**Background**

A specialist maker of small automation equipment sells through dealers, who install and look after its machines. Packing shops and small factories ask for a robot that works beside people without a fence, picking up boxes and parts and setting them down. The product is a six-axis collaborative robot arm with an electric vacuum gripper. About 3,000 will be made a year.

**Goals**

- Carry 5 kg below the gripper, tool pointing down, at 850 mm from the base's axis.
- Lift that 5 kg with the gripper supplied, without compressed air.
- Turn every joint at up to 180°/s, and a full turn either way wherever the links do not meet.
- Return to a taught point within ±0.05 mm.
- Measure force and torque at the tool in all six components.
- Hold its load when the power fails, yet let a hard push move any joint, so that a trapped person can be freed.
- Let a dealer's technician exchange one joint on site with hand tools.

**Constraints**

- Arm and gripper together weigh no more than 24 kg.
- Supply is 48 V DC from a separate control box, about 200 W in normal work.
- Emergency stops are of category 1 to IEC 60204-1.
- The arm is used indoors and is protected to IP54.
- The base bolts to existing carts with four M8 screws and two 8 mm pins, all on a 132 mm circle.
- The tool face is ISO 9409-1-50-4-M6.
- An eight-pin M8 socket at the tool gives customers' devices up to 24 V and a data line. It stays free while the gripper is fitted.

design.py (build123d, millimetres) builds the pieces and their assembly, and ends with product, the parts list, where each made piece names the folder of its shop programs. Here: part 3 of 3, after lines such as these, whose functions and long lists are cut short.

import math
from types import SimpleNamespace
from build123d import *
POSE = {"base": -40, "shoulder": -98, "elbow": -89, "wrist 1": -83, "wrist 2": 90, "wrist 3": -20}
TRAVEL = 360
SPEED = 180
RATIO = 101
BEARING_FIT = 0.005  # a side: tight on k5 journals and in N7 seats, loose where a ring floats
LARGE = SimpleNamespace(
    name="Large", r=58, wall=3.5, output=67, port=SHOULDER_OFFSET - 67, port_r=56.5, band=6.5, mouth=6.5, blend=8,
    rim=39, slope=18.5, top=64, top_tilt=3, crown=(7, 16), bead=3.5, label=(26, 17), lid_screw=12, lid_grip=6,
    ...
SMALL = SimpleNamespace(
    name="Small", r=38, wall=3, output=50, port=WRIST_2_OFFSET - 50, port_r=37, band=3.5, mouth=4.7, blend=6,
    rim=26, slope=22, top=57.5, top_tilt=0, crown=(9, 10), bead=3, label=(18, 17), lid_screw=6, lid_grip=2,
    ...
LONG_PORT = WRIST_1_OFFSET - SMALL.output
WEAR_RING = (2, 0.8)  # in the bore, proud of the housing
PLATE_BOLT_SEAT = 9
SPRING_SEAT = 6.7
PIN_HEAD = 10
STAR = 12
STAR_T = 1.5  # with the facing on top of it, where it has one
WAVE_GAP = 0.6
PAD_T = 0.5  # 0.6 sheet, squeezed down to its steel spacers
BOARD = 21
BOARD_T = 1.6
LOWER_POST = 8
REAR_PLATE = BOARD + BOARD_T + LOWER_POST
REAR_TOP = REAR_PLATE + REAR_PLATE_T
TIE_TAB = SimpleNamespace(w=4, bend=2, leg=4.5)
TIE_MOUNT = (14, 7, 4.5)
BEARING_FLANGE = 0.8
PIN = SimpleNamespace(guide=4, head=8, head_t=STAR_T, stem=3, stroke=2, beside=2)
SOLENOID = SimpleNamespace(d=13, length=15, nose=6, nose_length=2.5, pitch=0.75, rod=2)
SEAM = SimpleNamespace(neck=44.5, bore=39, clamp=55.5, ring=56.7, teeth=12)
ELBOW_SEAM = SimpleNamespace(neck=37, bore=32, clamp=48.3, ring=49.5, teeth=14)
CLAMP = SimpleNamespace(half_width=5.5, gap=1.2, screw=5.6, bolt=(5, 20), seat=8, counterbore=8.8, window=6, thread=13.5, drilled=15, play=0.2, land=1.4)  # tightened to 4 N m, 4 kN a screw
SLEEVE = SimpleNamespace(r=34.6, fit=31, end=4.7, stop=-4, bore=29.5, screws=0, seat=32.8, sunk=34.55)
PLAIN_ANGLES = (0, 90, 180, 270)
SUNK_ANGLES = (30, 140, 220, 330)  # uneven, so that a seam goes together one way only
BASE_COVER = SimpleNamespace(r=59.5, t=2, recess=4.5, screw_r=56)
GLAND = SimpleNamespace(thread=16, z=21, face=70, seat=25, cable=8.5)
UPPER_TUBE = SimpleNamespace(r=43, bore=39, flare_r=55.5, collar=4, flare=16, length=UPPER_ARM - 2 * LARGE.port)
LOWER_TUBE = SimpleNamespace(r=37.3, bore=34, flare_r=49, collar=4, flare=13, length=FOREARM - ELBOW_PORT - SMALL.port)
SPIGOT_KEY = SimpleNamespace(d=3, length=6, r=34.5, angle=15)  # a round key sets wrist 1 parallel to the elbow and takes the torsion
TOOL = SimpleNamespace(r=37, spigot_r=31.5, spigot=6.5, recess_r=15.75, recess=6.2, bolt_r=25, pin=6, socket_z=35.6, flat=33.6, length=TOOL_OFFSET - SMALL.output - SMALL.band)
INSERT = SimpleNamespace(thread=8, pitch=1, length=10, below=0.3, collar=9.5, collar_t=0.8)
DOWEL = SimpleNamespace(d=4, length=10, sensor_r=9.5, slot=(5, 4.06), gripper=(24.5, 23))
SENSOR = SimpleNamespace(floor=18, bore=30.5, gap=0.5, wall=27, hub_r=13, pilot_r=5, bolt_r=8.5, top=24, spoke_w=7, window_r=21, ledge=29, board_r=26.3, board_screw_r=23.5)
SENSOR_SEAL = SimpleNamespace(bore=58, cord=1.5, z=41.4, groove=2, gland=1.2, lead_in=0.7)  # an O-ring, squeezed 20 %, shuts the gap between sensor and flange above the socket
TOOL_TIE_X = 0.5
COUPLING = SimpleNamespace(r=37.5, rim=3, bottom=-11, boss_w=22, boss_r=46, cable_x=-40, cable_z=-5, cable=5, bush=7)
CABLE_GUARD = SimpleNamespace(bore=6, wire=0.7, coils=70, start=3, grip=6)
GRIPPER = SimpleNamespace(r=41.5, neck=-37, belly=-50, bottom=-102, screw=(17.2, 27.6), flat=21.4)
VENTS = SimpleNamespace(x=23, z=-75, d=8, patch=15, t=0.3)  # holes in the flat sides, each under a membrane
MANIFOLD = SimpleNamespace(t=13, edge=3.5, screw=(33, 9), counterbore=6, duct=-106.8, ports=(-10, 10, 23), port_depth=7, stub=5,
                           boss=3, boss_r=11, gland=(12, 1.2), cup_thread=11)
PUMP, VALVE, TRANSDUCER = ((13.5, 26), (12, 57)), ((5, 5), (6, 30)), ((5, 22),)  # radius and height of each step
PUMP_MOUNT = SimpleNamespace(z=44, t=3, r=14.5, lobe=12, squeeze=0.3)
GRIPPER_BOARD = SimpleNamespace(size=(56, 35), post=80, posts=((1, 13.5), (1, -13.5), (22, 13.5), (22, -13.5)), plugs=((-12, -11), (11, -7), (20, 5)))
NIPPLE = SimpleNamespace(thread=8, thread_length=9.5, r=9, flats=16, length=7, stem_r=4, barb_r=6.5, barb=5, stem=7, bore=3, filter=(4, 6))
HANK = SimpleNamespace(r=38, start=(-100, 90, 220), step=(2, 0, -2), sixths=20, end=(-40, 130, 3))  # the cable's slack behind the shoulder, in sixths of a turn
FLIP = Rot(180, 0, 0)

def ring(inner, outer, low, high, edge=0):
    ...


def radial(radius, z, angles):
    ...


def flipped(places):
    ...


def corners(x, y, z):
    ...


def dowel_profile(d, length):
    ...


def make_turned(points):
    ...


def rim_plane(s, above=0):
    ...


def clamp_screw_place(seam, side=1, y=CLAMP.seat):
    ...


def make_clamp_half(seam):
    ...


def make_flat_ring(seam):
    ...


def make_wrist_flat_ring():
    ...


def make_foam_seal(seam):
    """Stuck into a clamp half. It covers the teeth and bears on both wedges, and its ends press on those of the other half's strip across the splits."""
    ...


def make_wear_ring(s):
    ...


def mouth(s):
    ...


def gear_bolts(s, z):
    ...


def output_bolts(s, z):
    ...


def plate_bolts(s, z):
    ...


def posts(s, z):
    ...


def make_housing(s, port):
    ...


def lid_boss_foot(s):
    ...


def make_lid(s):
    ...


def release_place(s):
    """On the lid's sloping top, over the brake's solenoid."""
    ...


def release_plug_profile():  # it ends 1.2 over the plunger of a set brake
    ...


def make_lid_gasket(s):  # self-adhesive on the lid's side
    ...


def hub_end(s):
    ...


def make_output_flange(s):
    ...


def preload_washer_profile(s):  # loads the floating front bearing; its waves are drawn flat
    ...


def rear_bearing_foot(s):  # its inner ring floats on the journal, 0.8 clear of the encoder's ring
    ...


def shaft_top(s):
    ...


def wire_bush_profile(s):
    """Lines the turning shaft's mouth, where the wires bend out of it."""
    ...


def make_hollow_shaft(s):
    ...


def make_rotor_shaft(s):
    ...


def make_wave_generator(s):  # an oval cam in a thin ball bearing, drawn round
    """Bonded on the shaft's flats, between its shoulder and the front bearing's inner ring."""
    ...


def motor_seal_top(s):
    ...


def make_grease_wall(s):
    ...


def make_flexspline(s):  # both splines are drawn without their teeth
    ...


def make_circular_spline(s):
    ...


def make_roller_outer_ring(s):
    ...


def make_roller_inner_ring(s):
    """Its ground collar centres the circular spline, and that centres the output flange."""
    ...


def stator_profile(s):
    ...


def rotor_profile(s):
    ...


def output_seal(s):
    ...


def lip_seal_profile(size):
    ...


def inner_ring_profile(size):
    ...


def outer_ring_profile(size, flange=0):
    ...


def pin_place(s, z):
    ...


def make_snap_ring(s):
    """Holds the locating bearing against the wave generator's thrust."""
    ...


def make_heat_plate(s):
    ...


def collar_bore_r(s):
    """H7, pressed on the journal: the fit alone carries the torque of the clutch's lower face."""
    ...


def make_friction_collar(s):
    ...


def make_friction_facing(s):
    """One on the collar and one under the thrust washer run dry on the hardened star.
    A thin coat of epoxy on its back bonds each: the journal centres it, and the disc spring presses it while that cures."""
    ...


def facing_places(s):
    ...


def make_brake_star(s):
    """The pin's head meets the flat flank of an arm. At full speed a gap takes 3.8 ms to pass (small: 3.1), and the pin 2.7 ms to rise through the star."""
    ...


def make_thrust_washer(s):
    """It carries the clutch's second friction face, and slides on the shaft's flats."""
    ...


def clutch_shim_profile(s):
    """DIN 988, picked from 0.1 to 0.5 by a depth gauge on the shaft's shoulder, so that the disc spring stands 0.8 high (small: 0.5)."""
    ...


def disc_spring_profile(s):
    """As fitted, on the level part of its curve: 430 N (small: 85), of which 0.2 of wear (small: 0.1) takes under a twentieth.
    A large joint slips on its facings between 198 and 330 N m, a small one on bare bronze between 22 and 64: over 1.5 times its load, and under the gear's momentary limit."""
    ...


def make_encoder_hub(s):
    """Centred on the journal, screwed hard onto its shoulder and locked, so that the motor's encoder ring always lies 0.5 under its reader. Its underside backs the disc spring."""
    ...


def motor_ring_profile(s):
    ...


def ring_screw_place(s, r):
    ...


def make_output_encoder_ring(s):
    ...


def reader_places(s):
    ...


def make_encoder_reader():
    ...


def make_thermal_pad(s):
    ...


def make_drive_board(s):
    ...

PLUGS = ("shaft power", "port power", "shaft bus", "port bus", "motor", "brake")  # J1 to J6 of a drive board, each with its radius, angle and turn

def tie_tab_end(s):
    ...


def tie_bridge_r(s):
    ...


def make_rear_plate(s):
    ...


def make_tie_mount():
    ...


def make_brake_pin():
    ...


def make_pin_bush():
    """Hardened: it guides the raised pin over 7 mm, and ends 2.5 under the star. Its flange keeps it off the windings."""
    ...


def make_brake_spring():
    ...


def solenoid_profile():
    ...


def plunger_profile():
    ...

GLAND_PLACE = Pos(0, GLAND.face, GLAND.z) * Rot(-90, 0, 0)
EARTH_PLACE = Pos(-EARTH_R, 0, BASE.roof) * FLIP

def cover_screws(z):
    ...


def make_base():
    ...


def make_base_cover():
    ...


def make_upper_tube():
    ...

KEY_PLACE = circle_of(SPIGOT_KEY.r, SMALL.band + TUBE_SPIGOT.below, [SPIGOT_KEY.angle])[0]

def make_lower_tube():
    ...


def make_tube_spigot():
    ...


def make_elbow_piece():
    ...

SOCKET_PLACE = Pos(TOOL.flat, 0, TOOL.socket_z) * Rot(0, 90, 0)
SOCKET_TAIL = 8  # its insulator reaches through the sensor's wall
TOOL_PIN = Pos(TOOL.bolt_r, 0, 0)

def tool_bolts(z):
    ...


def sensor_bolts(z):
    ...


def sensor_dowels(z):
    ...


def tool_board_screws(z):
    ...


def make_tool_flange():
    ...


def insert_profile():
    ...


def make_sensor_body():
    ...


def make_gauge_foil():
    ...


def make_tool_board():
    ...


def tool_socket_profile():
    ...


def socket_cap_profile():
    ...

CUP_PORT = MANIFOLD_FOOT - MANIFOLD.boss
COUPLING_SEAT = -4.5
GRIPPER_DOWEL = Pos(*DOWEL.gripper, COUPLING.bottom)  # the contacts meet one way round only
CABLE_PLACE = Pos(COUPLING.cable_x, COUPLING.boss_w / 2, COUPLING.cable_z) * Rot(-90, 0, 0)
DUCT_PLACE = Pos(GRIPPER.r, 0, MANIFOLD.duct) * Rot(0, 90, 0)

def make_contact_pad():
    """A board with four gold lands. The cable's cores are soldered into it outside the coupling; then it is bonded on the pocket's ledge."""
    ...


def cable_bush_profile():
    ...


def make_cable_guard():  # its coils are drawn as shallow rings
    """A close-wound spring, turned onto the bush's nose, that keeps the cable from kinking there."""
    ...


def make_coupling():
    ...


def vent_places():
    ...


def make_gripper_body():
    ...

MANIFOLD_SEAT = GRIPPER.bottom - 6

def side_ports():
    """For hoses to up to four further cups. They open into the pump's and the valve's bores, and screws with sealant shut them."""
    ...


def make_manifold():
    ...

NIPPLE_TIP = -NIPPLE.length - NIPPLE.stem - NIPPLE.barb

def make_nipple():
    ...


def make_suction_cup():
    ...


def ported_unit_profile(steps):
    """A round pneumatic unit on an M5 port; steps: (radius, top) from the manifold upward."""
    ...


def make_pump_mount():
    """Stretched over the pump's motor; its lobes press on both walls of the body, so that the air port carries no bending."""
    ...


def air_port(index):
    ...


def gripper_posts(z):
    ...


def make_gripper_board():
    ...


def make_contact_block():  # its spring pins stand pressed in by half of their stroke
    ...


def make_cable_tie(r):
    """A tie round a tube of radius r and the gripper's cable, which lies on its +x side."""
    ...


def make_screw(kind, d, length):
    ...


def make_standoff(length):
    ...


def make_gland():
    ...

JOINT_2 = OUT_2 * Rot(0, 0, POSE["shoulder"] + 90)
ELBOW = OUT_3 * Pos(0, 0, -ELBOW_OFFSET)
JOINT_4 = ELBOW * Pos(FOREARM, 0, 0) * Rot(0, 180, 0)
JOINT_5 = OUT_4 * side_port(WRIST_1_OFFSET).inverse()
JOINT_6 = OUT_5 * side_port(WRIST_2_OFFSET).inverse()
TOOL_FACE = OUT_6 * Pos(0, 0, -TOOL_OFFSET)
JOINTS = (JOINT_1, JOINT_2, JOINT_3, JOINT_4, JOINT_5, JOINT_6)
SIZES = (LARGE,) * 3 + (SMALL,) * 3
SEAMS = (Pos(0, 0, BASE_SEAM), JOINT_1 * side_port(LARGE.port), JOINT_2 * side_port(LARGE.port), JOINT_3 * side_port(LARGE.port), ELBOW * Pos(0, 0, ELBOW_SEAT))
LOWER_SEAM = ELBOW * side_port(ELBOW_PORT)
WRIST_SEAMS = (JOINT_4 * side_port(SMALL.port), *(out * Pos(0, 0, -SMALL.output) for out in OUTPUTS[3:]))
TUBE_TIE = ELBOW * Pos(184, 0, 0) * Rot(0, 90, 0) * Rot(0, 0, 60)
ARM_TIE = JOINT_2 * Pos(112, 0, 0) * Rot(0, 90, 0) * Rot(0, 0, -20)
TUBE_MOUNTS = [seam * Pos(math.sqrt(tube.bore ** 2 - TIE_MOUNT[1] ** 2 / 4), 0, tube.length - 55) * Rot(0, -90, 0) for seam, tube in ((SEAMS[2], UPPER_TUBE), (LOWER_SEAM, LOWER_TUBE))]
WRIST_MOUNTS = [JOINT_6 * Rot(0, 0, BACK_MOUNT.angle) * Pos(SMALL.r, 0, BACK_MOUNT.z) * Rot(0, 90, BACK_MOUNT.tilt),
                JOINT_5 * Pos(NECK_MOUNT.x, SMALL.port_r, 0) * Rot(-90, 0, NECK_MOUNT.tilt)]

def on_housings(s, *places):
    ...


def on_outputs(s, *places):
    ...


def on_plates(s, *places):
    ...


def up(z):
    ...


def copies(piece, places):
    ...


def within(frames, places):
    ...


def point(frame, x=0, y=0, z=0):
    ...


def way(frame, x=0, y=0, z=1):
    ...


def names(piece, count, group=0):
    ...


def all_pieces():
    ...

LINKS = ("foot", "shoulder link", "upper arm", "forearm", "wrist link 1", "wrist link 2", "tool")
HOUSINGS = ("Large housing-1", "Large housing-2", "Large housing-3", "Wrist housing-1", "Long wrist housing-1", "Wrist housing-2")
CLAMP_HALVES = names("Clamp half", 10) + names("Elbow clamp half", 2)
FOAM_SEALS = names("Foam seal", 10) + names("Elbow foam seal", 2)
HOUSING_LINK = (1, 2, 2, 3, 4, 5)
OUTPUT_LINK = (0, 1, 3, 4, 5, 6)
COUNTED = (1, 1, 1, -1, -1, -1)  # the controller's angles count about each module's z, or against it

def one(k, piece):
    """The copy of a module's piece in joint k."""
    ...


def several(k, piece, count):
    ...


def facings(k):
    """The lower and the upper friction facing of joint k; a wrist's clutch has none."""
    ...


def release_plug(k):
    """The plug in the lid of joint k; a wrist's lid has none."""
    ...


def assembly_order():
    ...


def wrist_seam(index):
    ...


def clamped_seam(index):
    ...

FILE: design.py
def mechanism():
    bodies = dict(zip(LINKS, (
        ["Base-1"], clamped_seam(1), ["Upper tube-1", "Tie mount-1", "Upper arm tie-1", *clamped_seam(2), *clamped_seam(3)],
        ["Elbow piece-1", "Lower tube-1", "Tube spigot-1", "Spigot key-1", "Tie mount-2", "Forearm tie-1", *clamped_seam(4), *clamped_seam(5), *wrist_seam(0)],
        [*wrist_seam(1), "Tie mount-4"], [*wrist_seam(2), "Tie mount-3"],
        [*wrist_seam(3), *names("Tool board screw", 3), *names("Dowel", 3), *names("Cover screw", 4, 1),
         *[f"{piece}-1" for piece in ("Tool flange", "Sensor body", "Sensor O-ring", "Gauge foil", "Tool board", "Tool socket", "Socket cap", "Tool pin", "Coupling", "Contact pad", "Cable bush", "Cable guard", "Contact block",
                                      "Gripper body", "Gripper board", "Manifold", "Duct plug", "Vacuum pump", "Pump mount", "Vent valve", "Pressure sensor",
                                      "Nipple O-ring", "Nipple", "Inlet filter", "Suction cup")],
         *[name for piece in ("Thread insert", "Sensor screw", "Coupling screw", "Gripper screw", "Manifold screw", "Port screw", "Gripper standoff", "Vent membrane") for name in names(piece, 4)]])))
    joins = [["Tube spigot-1", "Lower tube-1", "glue"], ["Spigot key-1", "Tube spigot-1", "glue"], ["Tie mount-1", "Upper tube-1", "glue"], ["Tie mount-2", "Lower tube-1", "glue"],
             ["Tie mount-3", HOUSINGS[5], "glue"], ["Tie mount-4", HOUSINGS[4], "glue"],
             ["Gauge foil-1", "Sensor body-1", "glue"], ["Socket cap-1", "Tool socket-1", "press"], ["Tool pin-1", "Tool flange-1", "press"],
             ["Contact pad-1", "Coupling-1", "glue"], ["Cable bush-1", "Coupling-1", "glue"], ["Contact block-1", "Gripper board-1", "solder"], ["Suction cup-1", "Nipple-1", "snap"],
             ["Dowel-1", "Tool flange-1", "press"], ["Dowel-2", "Tool flange-1", "press"], ["Dowel-3", "Coupling-1", "press"], ["Inlet filter-1", "Nipple-1", "press"],
             ["Pump mount-1", "Vacuum pump-1", "press"], ["Cable guard-1", "Cable bush-1", "press"], ["Forearm tie-1", "Lower tube-1", "tie"], ["Upper arm tie-1", "Upper tube-1", "tie"]]
    clamped = (("Base-1", one(0, "output flange")), (HOUSINGS[0], one(1, "output flange")), (HOUSINGS[1], "Upper tube-1"), (HOUSINGS[2], "Upper tube-1"),
               ("Elbow piece-1", one(2, "output flange")), ("Elbow piece-1", "Lower tube-1"))
    joins += [[foam, half, "glue"] for foam, half in zip(FOAM_SEALS, CLAMP_HALVES)]
    joins += [[membrane, "Gripper body-1", "glue"] for membrane in names("Vent membrane", 4)]
    joins += [[half, flange, "clamp"] for i, half in enumerate(CLAMP_HALVES) for flange in clamped[i // 2]]
    axes, inner, drives, releases, couples, springs, stops = [], [], [], [], [], [], []
    for k, (axis, s, joint) in enumerate(zip(POSE, SIZES, JOINTS)):
        own, count = lambda *pieces: [one(k, piece) for piece in pieces], len(s.post_angles)
        pin, solenoid, plunger, spring, bush = (f"{piece}-{k + 1}" for piece in ("Brake pin", "Solenoid", "Solenoid plunger", "Brake spring", "Pin bush"))
        case, readers, sense = LINKS[HOUSING_LINK[k]], names("Encoder reader", 2, k), HOUSING_LINK[k] - OUTPUT_LINK[k]  # +1 where the housing moves
        inner_rings, outer_rings = several(k, "motor bearing inner", 2), several(k, "motor bearing outer", 2)
        bodies[case] += [HOUSINGS[k], solenoid, spring, bush, outer_rings[1], *readers, *several(k, "gear screw", s.bolts), *several(k, "plate screw", 4),
                         *own("stator", "grease wall", "motor seal", "flexspline", "roller outer ring", "lip seal", "wear ring"),
                         *own("heat plate", "snap ring", "thermal pad", "drive board", "rear plate", "rear bearing outer", "lid", "lid gasket"),
                         *[name for piece in ("board spacer", "board standoff", "lid standoff", "lid screw") for name in several(k, piece, count)]]
        bodies[LINKS[OUTPUT_LINK[k]]] += [outer_rings[0], f"Encoder set screw-{k + 1}", *several(k, "output screw", s.bolts),
                                          *own("output flange", "preload washer", "circular spline", "roller inner ring", "hollow shaft", "wire bush", "output encoder ring", "rear bearing inner")]
        bodies[f"{axis} brake star"] = own("brake star")
        bodies[f"{axis} rotor"] = [*own("rotor shaft", "rotor", "wave generator", "friction collar", "thrust washer", "clutch shim", "disc spring", "encoder hub", "motor encoder ring"), *inner_rings, *facings(k)]
        bodies[f"{axis} brake pin"] = [pin, plunger]
        joins += [[one(k, "stator"), HOUSINGS[k], "glue"], [*own("rotor", "rotor shaft"), "glue"], [*own("hollow shaft", "output flange"), "press"],
                  [one(k, "lip seal"), HOUSINGS[k], "press"], [*own("motor encoder ring", "encoder hub"), "glue"], [*own("rear bearing outer", "rear plate"), "glue"],
                  [*own("wave generator", "rotor shaft"), "glue"], [*own("friction collar", "rotor shaft"), "press"], [bush, one(k, "heat plate"), "press"],
                  [one(k, "grease wall"), HOUSINGS[k], "glue"], [*own("motor seal", "grease wall"), "press"], [*own("lid gasket", "lid"), "glue"],
                  [outer_rings[1], one(k, "heat plate"), "press"], [*own("wire bush", "hollow shaft"), "press"],
                  *[[name, one(k, "rotor shaft"), "press"] for name in inner_rings], *[[name, one(k, "drive board"), "solder"] for name in readers]]
        joins.append([*own("encoder hub", "rotor shaft"), "glue"])  # anaerobic lock in the hub's thread
        bodies[case] += release_plug(k)
        joins += [[plug, one(k, "lid"), "press"] for plug in release_plug(k)]
        joins += [[facing, carrier, "glue"] for facing, carrier in zip(facings(k), own("friction collar", "thrust washer"))]
        pin_axis = joint * pin_place(s, s.plate)
        # each module turns 360 degrees to both sides of its zero; the program keeps the elbow within about 160, where the wrist meets the shoulder
        axes.append({"name": axis, "type": "hinge", "on": LINKS[k], "moves": LINKS[k + 1], "at": point(joint, z=s.flange_face), "axis": way(joint, z=COUNTED[k]),
                     "range": [-TRAVEL - POSE[axis], TRAVEL - POSE[axis]]})
        inner += [{"name": f"{axis} rotor", "type": "hinge", "on": case, "moves": f"{axis} rotor", "at": point(joint), "axis": way(joint, z=-sense * COUNTED[k])},
                  {"name": f"{axis} clutch", "type": "hinge", "on": f"{axis} rotor", "moves": f"{axis} brake star", "at": point(joint, z=s.plate + STAR), "axis": way(joint),
                   "holds_by": (facings(k)[1:] or own("thrust washer")) + own("brake star")},
                  {"name": f"{axis} brake", "type": "slide", "on": case, "moves": f"{axis} brake pin", "at": point(pin_axis), "axis": way(joint), "range": [0, PIN.stroke]}]
        drives.append({"joint": axis, "by": own("stator", "rotor"), "rated": s.rated, "peak": s.peak, "speed": SPEED, "brake": True})
        releases.append({"joint": f"{axis} brake", "by": [solenoid, plunger], "rated": 2, "peak": 2, "speed": 100})
        couples.append({"follows": f"{axis} rotor", "drive": axis, "ratio": RATIO, "between": own("wave generator", "flexspline" if sense > 0 else "circular spline"), "unit": True})
        springs.append({"copy": spring, "from": [case, point(pin_axis, z=SPRING_SEAT)], "to": [f"{axis} brake pin", point(pin_axis, z=PIN_HEAD)]})
        stops += [{"joint": f"{axis} brake", "at": 0, "between": [plunger, solenoid]}, {"joint": f"{axis} brake", "at": PIN.stroke, "between": [pin, solenoid]}]
    return {"bodies": bodies, "joins": joins, "joints": axes + inner, "drives": drives + releases, "couples": couples, "springs": springs, "stops": stops}


# ---------------------------------------------------------------- wiring

# free lengths of the motor's and the brake's leads, and from each tie to its power and bus plugs
WIRING = {"Large": SimpleNamespace(phase="AWG16 PTFE", amps=10.5, bundle=3.9, plug_top=50, motor=70, brake=18, shaft=(43, 55), port=(32, 34)),
          "Small": SimpleNamespace(phase="AWG24 silicone", amps=2, bundle=3.4, plug_top=35.5, motor=56, brake=17, shaft=(32, 18), port=(23, 27))}
SUPPLY_AMPS = 12
THREADED = {"fitted_in_place": True}
POWER_NETS = {side: ("GND", f"+48V_{side.upper()}") for side in ("shaft", "port")}  # each power plug has a fuse of its own
BUS_NETS = ("BUS_A", "BUS_B", "+48V_RUN")
FLANGE_NETS = POWER_NETS["shaft"] + BUS_NETS[:2]
TOOL_NETS = ("TOOL_A", "TOOL_B", "IN1", "IN0", "+TOOL", "OUT1", "OUT0", "GND")  # pins 1 to 8 of the M8 tool socket
GAUGE_NETS = ("+3V3", *[f"G{bridge}{pole}" for bridge in range(6) for pole in "PN"], "GND")
GRIPPER_NETS = ("+48V_GRIP", "GND", "GRIP_A", "GRIP_B")
GRIPPER_UNITS = {"Vacuum pump": ("+24V", "PUMP"), "Vent valve": ("+24V", "VENT"), "Pressure sensor": ("+3V3", "VACUUM", "GND")}


def socket_of(k, plug):
    return {"board": one(k, "drive board"), "ref": f"J{PLUGS.index(plug) + 1}", "keyed": "like sockets do like work, and may change places"}


def lead_of(copy, frame, at, out, row=(0, 1, 0)):
    return {"on": copy, "by": "lead", "at": point(frame, *at), "out": way(frame, *out), "row": way(frame, *row)}


def unit_leads(name, after, unit, plug, via, wires):
    return {"name": name, "after": after, "ends": {"unit": unit, "plug": plug}, "runs": [["unit", *via, "plug"]],
            "wires": [[net, f"unit.{pin}", f"plug.{pin}", *wire] for pin, (net, *wire) in enumerate(wires, 1)]}


def module_harnesses(k):
    s, joint, axis, last = SIZES[k], JOINTS[k], list(POSE)[k].capitalize(), f"Solenoid-{k + 1}"
    w, (notch, width), top = WIRING[s.name], s.board_notch, s.plate + REAR_TOP
    return [unit_leads(f"{axis} motor", last, lead_of(one(k, "stator"), joint, (s.notch[0] + 3, -1, s.stack[1] + s.end_turn), (0, 0, 1)), socket_of(k, "motor") | THREADED,
                       [w.motor, point(joint, notch + 3, 3.5 - width / 2, s.plate + BOARD), point(joint, notch, 1 - width / 2, w.plug_top + 4)],
                       [(f"PHASE_{phase}", f"{w.phase} {colour}", w.amps) for phase, colour in zip("UVW", ("blue", "yellow", "green"))]),
            unit_leads(f"{axis} brake", last, lead_of(last, joint * pin_place(s, top), (0, SOLENOID.d / 2, SOLENOID.length - 4), (0, 1, 0), (1, 0, 0)), socket_of(k, "brake"), [w.brake],
                       [(net, f"AWG28 silicone {colour}", 0.1) for net, colour in (("+48V_F", "red"), ("BRAKE", "blue"))])]

def module_end(k, side, **later):
    """Where a link's wires reach a board: power plug, bus plug, the tie before them, and the way from that tie to the seam."""
    s, joint, tag = SIZES[k], JOINTS[k], f"J{k + 1}"
    w, top = WIRING[s.name], s.plate + REAR_TOP
    if side == "shaft":
        frame, r, z = joint * Rot(0, 0, s.post_angles[0]), tie_bridge_r(s), top + w.bundle / 2
        tie = {"tie": one(k, "rear plate"), "at": point(frame, r, 0, z), "along": way(frame, 0, 1, 0)}
        path = [point(frame, *p) for p in ((0.85 * r, -0.4 * r, z + 3), (0.4 * r, -0.45 * r, s.top - 7), (0.07 * r, -0.14 * r, s.top - 10), (0, 0, top), (0, 0, hub_end(s) - 2))]
    else:
        r = tie_tab_end(s) + w.bundle / 2
        tie = {"tie": one(k, "rear plate"), "at": point(joint, r, 0, top + TIE_TAB.bend + 1.5), "along": way(joint)}
        path = [point(joint, r + 1, 1, s.plate + 15), point(joint, r + 7, 0, 4)]
    plugs, (power, bus) = {"power": POWER_NETS[side], "bus": BUS_NETS}, getattr(w, side)
    return SimpleNamespace(ends={f"{tag} {plug}": socket_of(k, f"{side} {plug}") | later for plug in plugs}, holds={f"{tag} tie": tie | later}, start=f"{tag} tie", path=path,
                           runs=[[f"{tag} tie", power, f"{tag} power"], {"via": [f"{tag} tie", bus, f"{tag} bus"], "cover": "twisted"}],
                           pins=[(net, f"{tag} {plug}.{pin}") for plug, nets in plugs.items() for pin, net in enumerate(nets, 1)])


def link_harness(name, after, first, last, size, amps, length, *between, **holds):
    """Fine-stranded PTFE wires that lie loose, so that each twists on its own over its whole free length.
    The two bus wires are a twisted pair from plug to plug, without a jacket: at a lay of 20 mm it has 8 turns or more in a joint, which adds or takes one."""
    pair = "twisted pair AWG26"
    kinds = ((size, "black", amps), (size, "red", amps), (pair, "white", 0.05), (pair, "grey", 0.05), ("AWG26", "orange", 0.3))
    return {"name": name, "after": after, "ends": first.ends | last.ends, "holds": first.holds | holds | last.holds,
            "runs": [[first.start, length, *first.path, *between, *last.path[::-1], last.start], *first.runs, *last.runs],
            "wires": [[net if net == far else f"{net}>{far}", a, b, f"{gauge} flex PTFE {colour}", load] for (net, a), (far, b), (gauge, colour, load) in zip(first.pins, last.pins, kinds)]}


def base_harness():
    """The cable's bus cores are a twisted pair too, and its screen's drain wire shares the earth core's ring."""
    nets = (*POWER_NETS["shaft"], *BUS_NETS, "PE", "PE")
    cores = zip(nets, ("black", "red", "white 0.14 mm2", "grey 0.14 mm2", "orange 0.14 mm2", "green-yellow", "green 0.25 mm2"), (SUPPLY_AMPS, SUPPLY_AMPS, 0.05, 0.05, 0.3, 0, 0))
    inlet = SimpleNamespace(
        ends={"control box": {"by": "open", "at": [0, 240, GLAND.cable / 2 + 0.5], "out": [0, -1, 0]}, "jacket": {"by": "strip", "at": point(GLAND_PLACE, z=-22), "along": [0, -1, 0]},
              "earth": {"on": "Earth screw-1", "by": "ring M4", "at": point(EARTH_PLACE), "out": [0.5, 0.866, 0], "row": [0, 0, -1], "after": "Earth screw-1"}},
        holds={"gland": {"by": "Cable gland-1", "at": point(GLAND_PLACE, z=8), "along": [0, -1, 0]}}, start="jacket", path=[[0, 18, 27], [0, 2, 55]],
        runs=[["control box", 163, "gland", 30, "jacket"], ["jacket", 80, [-14, 28, 42], "earth"]], pins=[(net, f"jacket.{pin}") for pin, net in enumerate(nets, 1)])
    harness = link_harness("Base", "Clamp screw-2", inlet, module_end(0, "shaft"), "AWG16", SUPPLY_AMPS, 335)
    for end in ("earth", "J1 power", "J1 bus"):
        harness["ends"][end] |= THREADED
    harness["wires"] += [[net, pin, "earth.1", wire] for (net, pin), wire in zip(inlet.pins[-2:], ("AWG16 flex PTFE green-yellow", "AWG24 flex PTFE green"))]
    return harness | {"cables": [{"kind": "7x1.35 screened twisted pair robot cable", "d": GLAND.cable, "from": "control box", "to": "jacket",
                                  "cores": [[net, str(pin), str(pin), colour, amps] for pin, (net, colour, amps) in enumerate(cores, 1)]}]}


def tool_harnesses():
    face, plug = TOOL_FACE, lambda ref: {"board": "Tool board-1", "ref": ref}
    colours, top = ("white", "brown", "green", "yellow", "grey", "pink", "blue", "red"), SENSOR.ledge + BOARD_T
    flange = SimpleNamespace(ends={"tool": plug("J1")}, holds={"tool tie": {"tie": "Tool board-1", "at": point(face, TOOL_TIE_X, 0, top + 1.5), "along": way(face, 1, 0, 0)}}, start="tool tie",
                             path=[point(face, 7, 0, top + 6)], runs=[["tool tie", 7, "tool"]], pins=[(net, f"tool.{pin}") for pin, net in enumerate(FLANGE_NETS, 1)])
    return [link_harness("Tool flange", "Socket cap-1", flange, module_end(5, "shaft", after="Wrist screw-16"), "AWG22", 0.9, 170),
            unit_leads("Tool socket", "Tool socket-1", lead_of("Tool socket-1", face * SOCKET_PLACE, (0, 0, -SOCKET_TAIL), (0, 0, -1)), plug("J2") | THREADED, [33, point(face, 11, -10, 44)],
                       [(net, f"AWG28 PTFE {colour}", 1.5 if net in ("+TOOL", "GND") else 0.1) for net, colour in zip(TOOL_NETS, colours)]),
            unit_leads("Force sensor", "Tool board screw-1", lead_of("Gauge foil-1", face, (0, 18, SENSOR.top + 0.4), (0, 0, 1), (1, 0, 0)), plug("J3"), [30, point(face, 0, 15, 41)],
                       [(net, f"AWG32 PTFE {colour}", 0.02) for net, colour in zip(GAUGE_NETS, 2 * colours)])]


def gripper_harnesses():
    units = [unit_leads(name, "Cover screw-8", lead_of(f"{name}-1", TOOL_FACE * air_port(k), (0, 0, steps[-1][1]), (0, 0, 1), (1, 0, 0)),
                        {"board": "Gripper board-1", "ref": f"J{k + 2}", "keyed": "the pump's lead reaches only its own socket, and the sensor's plug has three poles"}, [length],
                        [(net, f"AWG26 silicone {colour}", amps) for net, colour in zip(nets, ("red", "blue", "black"))])
             for k, ((name, nets), steps, length, amps) in enumerate(zip(GRIPPER_UNITS.items(), (PUMP, VALVE, TRANSDUCER), (24, 48, 58), (0.35, 0.05, 0.01)))]
    on_tie = lambda name, frame, tube: {"by": name, "at": point(frame, tube.r + COUPLING.cable / 2), "along": way(frame), "after": name}
    on_mount = lambda name, place: {"tie": name, "at": point(place, z=TIE_MOUNT[2] + COUPLING.cable / 2), "along": way(place, 1, 0, 0), "after": name}
    led = lambda frame, *places: [point(frame, *place) for place in places]
    hank = [point(Pos(Vector(HANK.start) + Vector(HANK.step) * k) * Rot(-60 * k, 0, 0), z=HANK.r) for k in range(HANK.sixths)]
    mouth, cores = TOOL_FACE * CABLE_PLACE, list(enumerate(zip(GRIPPER_NETS, ("red", "black", "white", "green")), 1))
    return units + [{
        "name": "Gripper cable", "after": "Cable guard-1",
        "ends": {"pad": {"board": "Contact pad-1", "ref": "J1"}, "jacket": {"by": "strip", "body": LINKS[-1], "at": point(mouth, z=-6), "along": way(mouth, z=-1)},
                 "control box": {"by": "open", "at": list(HANK.end), "out": [0, 0, 1]}},
        "holds": {"boss": {"by": "Cable bush-1", "at": point(mouth, z=2.5), "along": way(mouth)},
                  "wrist 3": on_mount("Tie mount-3", WRIST_MOUNTS[0]), "wrist 2": on_mount("Tie mount-4", WRIST_MOUNTS[1]),
                  "forearm": on_tie("Forearm tie-1", TUBE_TIE, LOWER_TUBE), "upper arm": on_tie("Upper arm tie-1", ARM_TIE, UPPER_TUBE)},
        "runs": [["pad", 52, point(TOOL_FACE, -5, 4, COUPLING.cable_z), point(TOOL_FACE, -25, -1, COUPLING.cable_z), "jacket", 8.5, "boss"],
                 # each wrist axis and the elbow have a loop of their own, which winds a whole turn either way
                 ["boss", 480, point(mouth, z=60), *led(JOINT_6, (60, -140, -80), (40, -150, -10), (25, -100, 30), (10, -55, 15)), "wrist 3"],
                 ["wrist 3", 440, *led(JOINT_6, (10, -55, -80), (10, -70, -170), (35, -80, -195), (50, -65, -130), (60, -52, -60)), "wrist 2"],
                 ["wrist 2", 540, *led(JOINT_6, (130, -75, -60), (160, -130, -150), (180, -200, -110), (200, -200, 0)), point(ELBOW, 235, 42, -30), "forearm"],
                 ["forearm", 670, *led(ELBOW, (120, 30, -45), (40, 0, -120), (-30, -120, -170), (-30, -230, -100)), point(JOINT_2, 160, -25, -75), "upper arm"],
                 # shoulder and base draw on a loose hank
                 ["upper arm", 1200, *led(JOINT_2, (80, 0, -64), (62, 45, -62)), *hank, "control box"]],
        "wires": [[net, f"jacket.{pin}", f"pad.{pin}", f"0.25 mm2 flex {colour}", 0.24] for pin, (net, colour) in cores],
        "cables": [{"kind": "4x0.25 twisted pair robot cable", "d": COUPLING.cable, "from": "jacket", "to": "control box",
                    "cores": [[net, str(pin), str(pin), colour, 0.24] for pin, (net, colour) in cores]}]}]


def harnesses():
    """A link's wires are laid while its far seam is still open, and are led into the next module as that is offered up."""
    mounts = [{"tie": f"Tie mount-{k}", "at": point(place, z=TIE_MOUNT[2] + WIRING["Large"].bundle / 2), "along": way(place, 1, 0, 0)} for k, place in enumerate(TUBE_MOUNTS, 1)]
    bend = [point(ELBOW, 15, 0, 18), point(LOWER_SEAM)]
    upper_arm = link_harness("Upper arm", "Clamp screw-6", module_end(1, "port"), module_end(2, "port", after="Clamp screw-8"), "AWG16", SUPPLY_AMPS, 305, point(SEAMS[2]), "tube", 130, tube=mounts[0])
    upper_arm["runs"][0] = {"via": upper_arm["runs"][0], "cover": "ties"}  # this run crosses no axis
    return [base_harness(),
            link_harness("Shoulder", "Clamp screw-2", module_end(0, "port"), module_end(1, "shaft", after="Clamp screw-4"), "AWG16", SUPPLY_AMPS, 260),
            upper_arm,
            link_harness("Forearm", "Clamp screw-12", module_end(2, "shaft"), module_end(3, "port", after="Wrist screw-4"), "AWG16", 5.2, 560, *bend, "tube", 120, point(WRIST_SEAMS[0]), tube=mounts[1]),
            link_harness("Wrist 1", "Wrist screw-4", module_end(3, "shaft"), module_end(4, "port", after="Wrist screw-8"), "AWG20", 3.8, 225),
            link_harness("Wrist 2", "Wrist screw-8", module_end(4, "shaft"), module_end(5, "port", after="Wrist screw-12"), "AWG20", 2.4, 200),
            *[harness for k in range(6) for harness in module_harnesses(k)], *tool_harnesses(), *gripper_harnesses()]


if __name__ == "__main__":
    pair, both = (Location(), Rot(0, 0, 180)), (LARGE, SMALL)
    board_z = GRIPPER.bottom + GRIPPER_BOARD.post
    assembly = Compound(children=[
        Location() * make_base(),  # Base-1
        up(BASE_COVER.recess - BASE_COVER.t) * make_base_cover(),  # Base cover-1
        *copies(make_screw("ISO7380", 3, 6), cover_screws(BASE_COVER.recess - BASE_COVER.t) + within([TOOL_FACE], gripper_posts(board_z + BOARD_T))),  # Cover screw
        GLAND_PLACE * make_gland(),  # Cable gland-1
        EARTH_PLACE * make_turned(ring(2.15, 4.5, 0, 0.8)),  # Earth washer-1
        EARTH_PLACE * up(0.8) * make_screw("ISO4762", 4, 8),  # Earth screw-1
        *copies(make_housing(LARGE, LARGE.port), JOINTS[:3]),  # Large housing
        *copies(make_housing(SMALL, SMALL.port), (JOINT_4, JOINT_6)),  # Wrist housing
        JOINT_5 * make_housing(SMALL, LONG_PORT),  # Long wrist housing-1
        SEAMS[2] * make_upper_tube(),  # Upper tube-1
        ELBOW * make_elbow_piece(),  # Elbow piece-1
        LOWER_SEAM * make_lower_tube(),  # Lower tube-1
        WRIST_SEAMS[0] * make_tube_spigot(),  # Tube spigot-1
        WRIST_SEAMS[0] * KEY_PLACE * make_turned(dowel_profile(SPIGOT_KEY.d, SPIGOT_KEY.length)),  # Spigot key-1
        *copies(make_clamp_half(SEAM), within(SEAMS, pair)),  # Clamp half
        *copies(make_clamp_half(ELBOW_SEAM), within([LOWER_SEAM], pair)),  # Elbow clamp half
        *copies(make_screw("ISO4762", *CLAMP.bolt), within(within(SEAMS, pair), [clamp_screw_place(SEAM)]) + within(within([LOWER_SEAM], pair), [clamp_screw_place(ELBOW_SEAM)])),  # Clamp screw
        *copies(make_foam_seal(SEAM), within(SEAMS, pair)),  # Foam seal
        *copies(make_foam_seal(ELBOW_SEAM), within([LOWER_SEAM], pair)),  # Elbow foam seal
        *copies(make_flat_ring(SEAM), SEAMS),  # Flat ring
        LOWER_SEAM * make_flat_ring(ELBOW_SEAM),  # Elbow flat ring-1
        *copies(make_wrist_flat_ring(), WRIST_SEAMS),  # Wrist flat ring
        *copies(make_screw("ISO7380", 3, 6), within(WRIST_SEAMS, radial(SLEEVE.seat, SLEEVE.screws, PLAIN_ANGLES))),  # Wrist screw
        *copies(make_screw("ISO10642", 3, 8), within(WRIST_SEAMS, radial(SLEEVE.sunk, SLEEVE.screws, SUNK_ANGLES))),  # Wrist sunk screw
        *copies(make_turned(release_plug_profile()), on_housings(LARGE, release_place(LARGE))),  # Release plug
        *copies(make_lid(LARGE), on_housings(LARGE)),  # Large lid
        *copies(make_lid_gasket(LARGE), on_housings(LARGE, rim_plane(LARGE).location)),  # Large lid gasket
        *copies(make_screw("ISO7380", 3, LARGE.lid_screw), on_housings(LARGE, *posts(LARGE, lid_boss_foot(LARGE) + LARGE.lid_grip))),  # Large lid screw
        *copies(make_wear_ring(LARGE), on_housings(LARGE, up(mouth(LARGE)))),  # Large wear ring
        *copies(make_turned(lip_seal_profile(output_seal(LARGE))), on_housings(LARGE, up(mouth(LARGE) + WEAR_RING[0]))),  # Large lip seal
        *copies(make_output_flange(LARGE), on_outputs(LARGE)),  # Large output flange
        *copies(make_screw("ISO4762", *LARGE.output_bolt), on_outputs(LARGE, *output_bolts(LARGE, LARGE.flange_face - LARGE.flange_floor))),  # Large output screw
        *copies(make_hollow_shaft(LARGE), on_outputs(LARGE)),  # Large hollow shaft
        *copies(make_turned(wire_bush_profile(LARGE)), on_outputs(LARGE, up(shaft_top(LARGE)))),  # Large wire bush
        *copies(make_turned(preload_washer_profile(LARGE)), on_outputs(LARGE, up(LARGE.flange_face - LARGE.bearing[2] - WAVE_GAP))),  # Large preload washer
        *copies(make_circular_spline(LARGE), on_outputs(LARGE)),  # Large circular spline
        *copies(make_roller_inner_ring(LARGE), on_outputs(LARGE)),  # Large roller inner ring
        *copies(make_roller_outer_ring(LARGE), on_housings(LARGE)),  # Large roller outer ring
        *copies(make_flexspline(LARGE), on_housings(LARGE)),  # Large flexspline
        *copies(make_screw("ISO4762", *LARGE.gear_bolt), on_housings(LARGE, *gear_bolts(LARGE, LARGE.gear_seat - LARGE.gear_w))),  # Large gear screw
        *copies(make_wave_generator(LARGE), on_housings(LARGE)),  # Large wave generator
        *copies(make_grease_wall(LARGE), on_housings(LARGE)),  # Large grease wall
        *copies(make_turned(lip_seal_profile(LARGE.motor_seal)), on_housings(LARGE, up(motor_seal_top(LARGE)) * FLIP)),  # Large motor seal
        *copies(make_rotor_shaft(LARGE), on_housings(LARGE)),  # Large rotor shaft
        *copies(make_turned(rotor_profile(LARGE)), on_housings(LARGE)),  # Large rotor
        *copies(make_turned(stator_profile(LARGE)), on_housings(LARGE)),  # Large stator
        *copies(make_turned(inner_ring_profile(LARGE.bearing)), on_housings(LARGE, up(LARGE.flange_face - LARGE.bearing[2]), up(LARGE.plate))),  # Large motor bearing inner
        *copies(make_turned(outer_ring_profile(LARGE.bearing)), on_housings(LARGE, up(LARGE.flange_face - LARGE.bearing[2]), up(LARGE.plate))),  # Large motor bearing outer
        *copies(make_heat_plate(LARGE), on_plates(LARGE)),  # Large heat plate
        *copies(make_snap_ring(LARGE), on_plates(LARGE)),  # Large snap ring
        *copies(make_screw("ISO4762", *LARGE.plate_bolt), on_plates(LARGE, *plate_bolts(LARGE, PLATE_BOLT_SEAT))),  # Large plate screw
        *copies(make_friction_collar(LARGE), on_plates(LARGE)),  # Large friction collar
        *copies(make_friction_facing(LARGE), on_plates(LARGE, *facing_places(LARGE))),  # Large friction facing
        *copies(make_brake_star(LARGE), on_plates(LARGE, up(STAR))),  # Large brake star
        *copies(make_thrust_washer(LARGE), on_plates(LARGE, up(STAR + STAR_T))),  # Large thrust washer
        *copies(make_turned(clutch_shim_profile(LARGE)), on_plates(LARGE)),  # Large clutch shim
        *copies(make_turned(disc_spring_profile(LARGE)), on_plates(LARGE)),  # Large disc spring
        *copies(make_encoder_hub(LARGE), on_plates(LARGE)),  # Large encoder hub
        *copies(make_turned(motor_ring_profile(LARGE)), on_plates(LARGE)),  # Large motor encoder ring
        *copies(make_thermal_pad(LARGE), on_plates(LARGE, up(BOARD - PAD_T))),  # Large thermal pad
        *copies(make_turned(ring(1.6, 3.5, 0, PAD_T)), on_plates(LARGE, *posts(LARGE, BOARD - PAD_T))),  # Large board spacer
        *copies(make_drive_board(LARGE), on_plates(LARGE, up(BOARD))),  # Large drive board
        *copies(make_standoff(LOWER_POST), on_plates(LARGE, *posts(LARGE, BOARD + BOARD_T))),  # Large board standoff
        *copies(make_output_encoder_ring(LARGE), on_housings(LARGE)),  # Large output encoder ring
        *copies(make_rear_plate(LARGE), on_plates(LARGE, up(REAR_PLATE))),  # Large rear plate
        *copies(make_turned(inner_ring_profile(LARGE.rear_bearing)), on_housings(LARGE, up(rear_bearing_foot(LARGE)))),  # Large rear bearing inner
        *copies(make_turned(outer_ring_profile(LARGE.rear_bearing, BEARING_FLANGE)), on_housings(LARGE, up(rear_bearing_foot(LARGE)))),  # Large rear bearing outer
        *copies(make_standoff(LARGE.upper_post), on_plates(LARGE, *posts(LARGE, REAR_TOP))),  # Large lid standoff
        *copies(make_lid(SMALL), on_housings(SMALL)),  # Small lid
        *copies(make_lid_gasket(SMALL), on_housings(SMALL, rim_plane(SMALL).location)),  # Small lid gasket
        *copies(make_screw("ISO7380", 3, SMALL.lid_screw), on_housings(SMALL, *posts(SMALL, lid_boss_foot(SMALL) + SMALL.lid_grip))),  # Small lid screw
        *copies(make_wear_ring(SMALL), on_housings(SMALL, up(mouth(SMALL)))),  # Small wear ring
        *copies(make_turned(lip_seal_profile(output_seal(SMALL))), on_housings(SMALL, up(mouth(SMALL) + WEAR_RING[0]))),  # Small lip seal
        *copies(make_output_flange(SMALL), on_outputs(SMALL)),  # Small output flange
        *copies(make_screw("ISO4762", *SMALL.output_bolt), on_outputs(SMALL, *output_bolts(SMALL, SMALL.flange_face - SMALL.flange_floor))),  # Small output screw
        *copies(make_hollow_shaft(SMALL), on_outputs(SMALL)),  # Small hollow shaft
        *copies(make_turned(wire_bush_profile(SMALL)), on_outputs(SMALL, up(shaft_top(SMALL)))),  # Small wire bush
        *copies(make_turned(preload_washer_profile(SMALL)), on_outputs(SMALL, up(SMALL.flange_face - SMALL.bearing[2] - WAVE_GAP))),  # Small preload washer
        *copies(make_circular_spline(SMALL), on_outputs(SMALL)),  # Small circular spline
        *copies(make_roller_inner_ring(SMALL), on_outputs(SMALL)),  # Small roller inner ring
        *copies(make_roller_outer_ring(SMALL), on_housings(SMALL)),  # Small roller outer ring
        *copies(make_flexspline(SMALL), on_housings(SMALL)),  # Small flexspline
        *copies(make_screw("ISO4762", *SMALL.gear_bolt), on_housings(SMALL, *gear_bolts(SMALL, SMALL.gear_seat - SMALL.gear_w))),  # Small gear screw
        *copies(make_wave_generator(SMALL), on_housings(SMALL)),  # Small wave generator
        *copies(make_grease_wall(SMALL), on_housings(SMALL)),  # Small grease wall
        *copies(make_turned(lip_seal_profile(SMALL.motor_seal)), on_housings(SMALL, up(motor_seal_top(SMALL)) * FLIP)),  # Small motor seal
        *copies(make_rotor_shaft(SMALL), on_housings(SMALL)),  # Small rotor shaft
        *copies(make_turned(rotor_profile(SMALL)), on_housings(SMALL)),  # Small rotor
        *copies(make_turned(stator_profile(SMALL)), on_housings(SMALL)),  # Small stator
        *copies(make_turned(inner_ring_profile(SMALL.bearing)), on_housings(SMALL, up(SMALL.flange_face - SMALL.bearing[2]), up(SMALL.plate))),  # Small motor bearing inner
        *copies(make_turned(outer_ring_profile(SMALL.bearing)), on_housings(SMALL, up(SMALL.flange_face - SMALL.bearing[2]), up(SMALL.plate))),  # Small motor bearing outer
        *copies(make_heat_plate(SMALL), on_plates(SMALL)),  # Small heat plate
        *copies(make_snap_ring(SMALL), on_plates(SMALL)),  # Small snap ring
        *copies(make_screw("ISO4762", *SMALL.plate_bolt), on_plates(SMALL, *plate_bolts(SMALL, PLATE_BOLT_SEAT))),  # Small plate screw
        *copies(make_friction_collar(SMALL), on_plates(SMALL)),  # Small friction collar
        *copies(make_brake_star(SMALL), on_plates(SMALL, up(STAR))),  # Small brake star
        *copies(make_thrust_washer(SMALL), on_plates(SMALL, up(STAR + STAR_T))),  # Small thrust washer
        *copies(make_turned(clutch_shim_profile(SMALL)), on_plates(SMALL)),  # Small clutch shim
        *copies(make_turned(disc_spring_profile(SMALL)), on_plates(SMALL)),  # Small disc spring
        *copies(make_encoder_hub(SMALL), on_plates(SMALL)),  # Small encoder hub
        *copies(make_turned(motor_ring_profile(SMALL)), on_plates(SMALL)),  # Small motor encoder ring
        *copies(make_thermal_pad(SMALL), on_plates(SMALL, up(BOARD - PAD_T))),  # Small thermal pad
        *copies(make_turned(ring(1.6, 3.5, 0, PAD_T)), on_plates(SMALL, *posts(SMALL, BOARD - PAD_T))),  # Small board spacer
        *copies(make_drive_board(SMALL), on_plates(SMALL, up(BOARD))),  # Small drive board
        *copies(make_standoff(LOWER_POST), on_plates(SMALL, *posts(SMALL, BOARD + BOARD_T))),  # Small board standoff
        *copies(make_output_encoder_ring(SMALL), on_housings(SMALL)),  # Small output encoder ring
        *copies(make_rear_plate(SMALL), on_plates(SMALL, up(REAR_PLATE))),  # Small rear plate
        *copies(make_turned(inner_ring_profile(SMALL.rear_bearing)), on_housings(SMALL, up(rear_bearing_foot(SMALL)))),  # Small rear bearing inner
        *copies(make_turned(outer_ring_profile(SMALL.rear_bearing, BEARING_FLANGE)), on_housings(SMALL, up(rear_bearing_foot(SMALL)))),  # Small rear bearing outer
        *copies(make_standoff(SMALL.upper_post), on_plates(SMALL, *posts(SMALL, REAR_TOP))),  # Small lid standoff
        *copies(make_brake_pin(), [p for s in both for p in on_plates(s, pin_place(s, 0))]),  # Brake pin
        *copies(make_pin_bush(), [p for s in both for p in on_plates(s, pin_place(s, 0))]),  # Pin bush
        *copies(make_brake_spring(), [p for s in both for p in on_plates(s, pin_place(s, SPRING_SEAT))]),  # Brake spring
        *copies(make_turned(solenoid_profile()), [p for s in both for p in on_plates(s, pin_place(s, REAR_TOP))]),  # Solenoid
        *copies(make_turned(plunger_profile()), [p for s in both for p in on_plates(s, pin_place(s, REAR_TOP))]),  # Solenoid plunger
        *copies(make_screw("ISO4026", 2, 4), [p for s in both for p in on_housings(s, ring_screw_place(s, s.rear_bearing[0] / 2 - BEARING_FIT + 4))]),  # Encoder set screw
        *copies(make_tie_mount(), TUBE_MOUNTS + WRIST_MOUNTS),  # Tie mount
        *copies(make_encoder_reader(), [p for s in both for p in on_plates(s, *reader_places(s))]),  # Encoder reader
        TOOL_FACE * make_tool_flange(),  # Tool flange-1
        TOOL_FACE * make_sensor_body(),  # Sensor body-1
        TOOL_FACE * up(SENSOR_SEAL.z) * Torus(SENSOR.bore - SENSOR_SEAL.gland / 2, SENSOR_SEAL.cord / 2),  # Sensor O-ring-1
        TOOL_FACE * up(SENSOR.top) * make_gauge_foil(),  # Gauge foil-1
        *copies(make_screw("ISO4762", 4, 12), within([TOOL_FACE], sensor_bolts(SENSOR.top))),  # Sensor screw
        TOOL_FACE * up(SENSOR.ledge) * make_tool_board(),  # Tool board-1
        *copies(make_screw("ISO4762", 2.5, 6), within([TOOL_FACE], tool_board_screws(SENSOR.ledge + BOARD_T))),  # Tool board screw
        TOOL_FACE * SOCKET_PLACE * make_turned(tool_socket_profile()),  # Tool socket-1
        TOOL_FACE * SOCKET_PLACE * make_turned(socket_cap_profile()),  # Socket cap-1
        TOOL_FACE * TOOL_PIN * up(TOOL.recess - 10.5) * make_turned(dowel_profile(TOOL.pin, 10)),  # Tool pin-1
        *copies(make_turned(insert_profile()), within([TOOL_FACE], tool_bolts(INSERT.below))),  # Thread insert
        *copies(make_turned(dowel_profile(DOWEL.d, DOWEL.length)), within([TOOL_FACE * up(-DOWEL.length / 2)], [*sensor_dowels(SENSOR.floor), GRIPPER_DOWEL])),  # Dowel
        TOOL_FACE * make_coupling(),  # Coupling-1
        *copies(make_screw("ISO4762", 6, 12), within([TOOL_FACE], tool_bolts(COUPLING_SEAT))),  # Coupling screw
        TOOL_FACE * up(COUPLING.bottom) * make_contact_pad(),  # Contact pad-1
        TOOL_FACE * CABLE_PLACE * make_turned(cable_bush_profile()),  # Cable bush-1
        TOOL_FACE * CABLE_PLACE * up(CABLE_GUARD.start) * make_cable_guard(),  # Cable guard-1
        TOOL_FACE * make_gripper_body(),  # Gripper body-1
        *copies(make_turned(ring(0, VENTS.patch / 2, 0, VENTS.t)), within([TOOL_FACE], vent_places())),  # Vent membrane
        *copies(make_screw("ISO4762", 5, 35), within([TOOL_FACE], flipped(corners(*GRIPPER.screw, GRIPPER.neck)))),  # Gripper screw
        TOOL_FACE * make_manifold(),  # Manifold-1
        *copies(make_screw("ISO4762", 3, 12), within([TOOL_FACE], flipped(corners(*MANIFOLD.screw, MANIFOLD_SEAT)))),  # Manifold screw
        TOOL_FACE * DUCT_PLACE * up(-0.5) * make_screw("ISO4026", 5, 5),  # Duct plug-1
        *copies(make_screw("ISO7380", 3, 6), within([TOOL_FACE], side_ports())),  # Port screw
        TOOL_FACE * air_port(0) * make_turned(ported_unit_profile(PUMP)),  # Vacuum pump-1
        TOOL_FACE * air_port(0) * up(PUMP_MOUNT.z) * make_pump_mount(),  # Pump mount-1
        TOOL_FACE * air_port(1) * make_turned(ported_unit_profile(VALVE)),  # Vent valve-1
        TOOL_FACE * air_port(2) * make_turned(ported_unit_profile(TRANSDUCER)),  # Pressure sensor-1
        *copies(make_standoff(GRIPPER_BOARD.post), within([TOOL_FACE], gripper_posts(GRIPPER.bottom))),  # Gripper standoff
        TOOL_FACE * up(board_z) * make_gripper_board(),  # Gripper board-1
        TOOL_FACE * up(board_z + BOARD_T) * make_contact_block(),  # Contact block-1
        TOOL_FACE * up(CUP_PORT + MANIFOLD.gland[1] / 2) * Torus(5.25, 0.75),  # Nipple O-ring-1
        TOOL_FACE * up(CUP_PORT) * make_nipple(),  # Nipple-1

        TOOL_FACE * up(CUP_PORT + NIPPLE_TIP) * make_turned(dowel_profile(NIPPLE.filter[0] + 0.5, NIPPLE.filter[1])),  # Inlet filter-1
        TOOL_FACE * up(CUP_PORT - NIPPLE.length) * make_suction_cup(),  # Suction cup-1
        TUBE_TIE * make_cable_tie(LOWER_TUBE.r),  # Forearm tie-1
        ARM_TIE * make_cable_tie(UPPER_TUBE.r),  # Upper arm tie-1
    ])

    product = {
        "name": "Six-axis collaborative arm (UR5e) with vacuum gripper",
        "yearly": 3000,
        "pieces": all_pieces(),
        "tolerances": {f"{s.name} friction collar": {"features": [{"at": [collar_bore_r(s), 0, (s.bearing[2] + STAR) / 2], "size": "H7", "ra": 0.8}]} for s in both},
        **mechanism(),
        "tools": [{"on": "Tool flange-1", "at": point(TOOL_FACE), "payload_kg": 5}],
        # 48 V, 4 A in use and 12 A at most, comes from the control box's current-limited supply by the base cable, and passes from board to board beside the RS-485 pair.
        # The pair is closed by 120 ohm at both of its ends, in the box and on the tool board; the gripper's likewise, in the box and on the gripper's board.
        # The box's brake chopper lies on the arm's side of its contactors and holds the rail under 54 V. The earth core and the cable's screen end on the base.
        # Every power plug has a fuse: 12 A on the large boards (XT30, AWG16), 6.3 A into a wrist's board (VH) and 5 A out of it (Nano-Fit, AWG20 and 22), 1.5 A into the tool board.
        # A stop is of category 1 (IEC 60204-1): the motors brake the arm to rest within 0.45 s, and after 0.5 s the box's two-channel timed relay cuts that rail
        # and the wire +48V_RUN (limited to 2 A, third pole of the bus plugs), which alone feeds gate drivers and solenoids.
        # No motor can feed that wire back: every bridge goes dead and every brake pin rises, whatever the processors do. If the power fails, the pins seat even at full speed.
        # Each drive board makes 3.3 V (processors, encoders) from the rail, and 12 V (gates) from +48V_RUN behind a 0.75 A fuse. Its 100 V bridge feeds the motor at J5
        # (large 10.5 A, 13 at peak; small 2 A). The solenoid at J6 is pulled in by 48 V for 0.1 s, one joint after another, and held at a quarter duty. Both encoder readers are soldered on.
        # The tool board makes 0, 12 or 24 V at 1.5 A for the M8 socket at J2, and 3.3 V for the gauges at J3.
        # The gripper takes 48 V 0.24 A, which a 15 Wh battery in the box keeps up, and RS-485 by its own cable and the coupling's contacts.
        # Its board makes 24 V for pump and valve and 3.3 V for the sensor; they plug in at J2 to J4.
        # That cable is tied on outside the arm, with slack for the whole range of every joint.
        # Both cables run on for some 6 m to the box, and end here beside the base
        "harnesses": harnesses(),
        "order": assembly_order(),
        "show": [{"move": {"shoulder": -6, "elbow": -14, "wrist 1": 20}, "seconds": 0.8},
                 {"move": {"shoulder": 0, "elbow": 0, "wrist 1": 0}, "seconds": 0.7},
                 {"move": {"base": 25, "shoulder": 12, "elbow": 15, "wrist 1": 15, "wrist 2": 40, "wrist 3": -15}, "seconds": 1},
                 {"move": {"base": -90, "shoulder": -25, "elbow": 15, "wrist 1": 10, "wrist 2": 0, "wrist 3": 60}, "seconds": 1.5},
                 {"move": {"shoulder": -30, "elbow": 10, "wrist 1": 20}, "seconds": 0.7},
                 {"move": dict.fromkeys(POSE, 0), "seconds": 1.4},
                 {"move": {f"{axis} brake": PIN.stroke for axis in POSE}, "seconds": 0.2}],
        "stands": False,
        "mounted": ["Base-1"],
        "spec": {"grams": 20600 + 700, "volts": 48, "watts": 200,  # the arm with its cable, and the gripper
                 "mates": [["Base-1", "PCD 132"], ["Tool flange-1", "PCD 50"]],
                 "loads": [{"on": "Tool flange-1", "newtons": 100, "way": [0, 0, -1], "at": point(TOOL_FACE)}],  # the payload, speeding up at 1 g
                 # from the cup to the pump, at 0.8 bar below the room's pressure
                 "flows": [{"of": "air", "bar": 0.8, "in": point(TOOL_FACE, z=CUP_PORT - NIPPLE.length), "out": point(TOOL_FACE * air_port(0), z=-2), "bore": 1.5}]}}
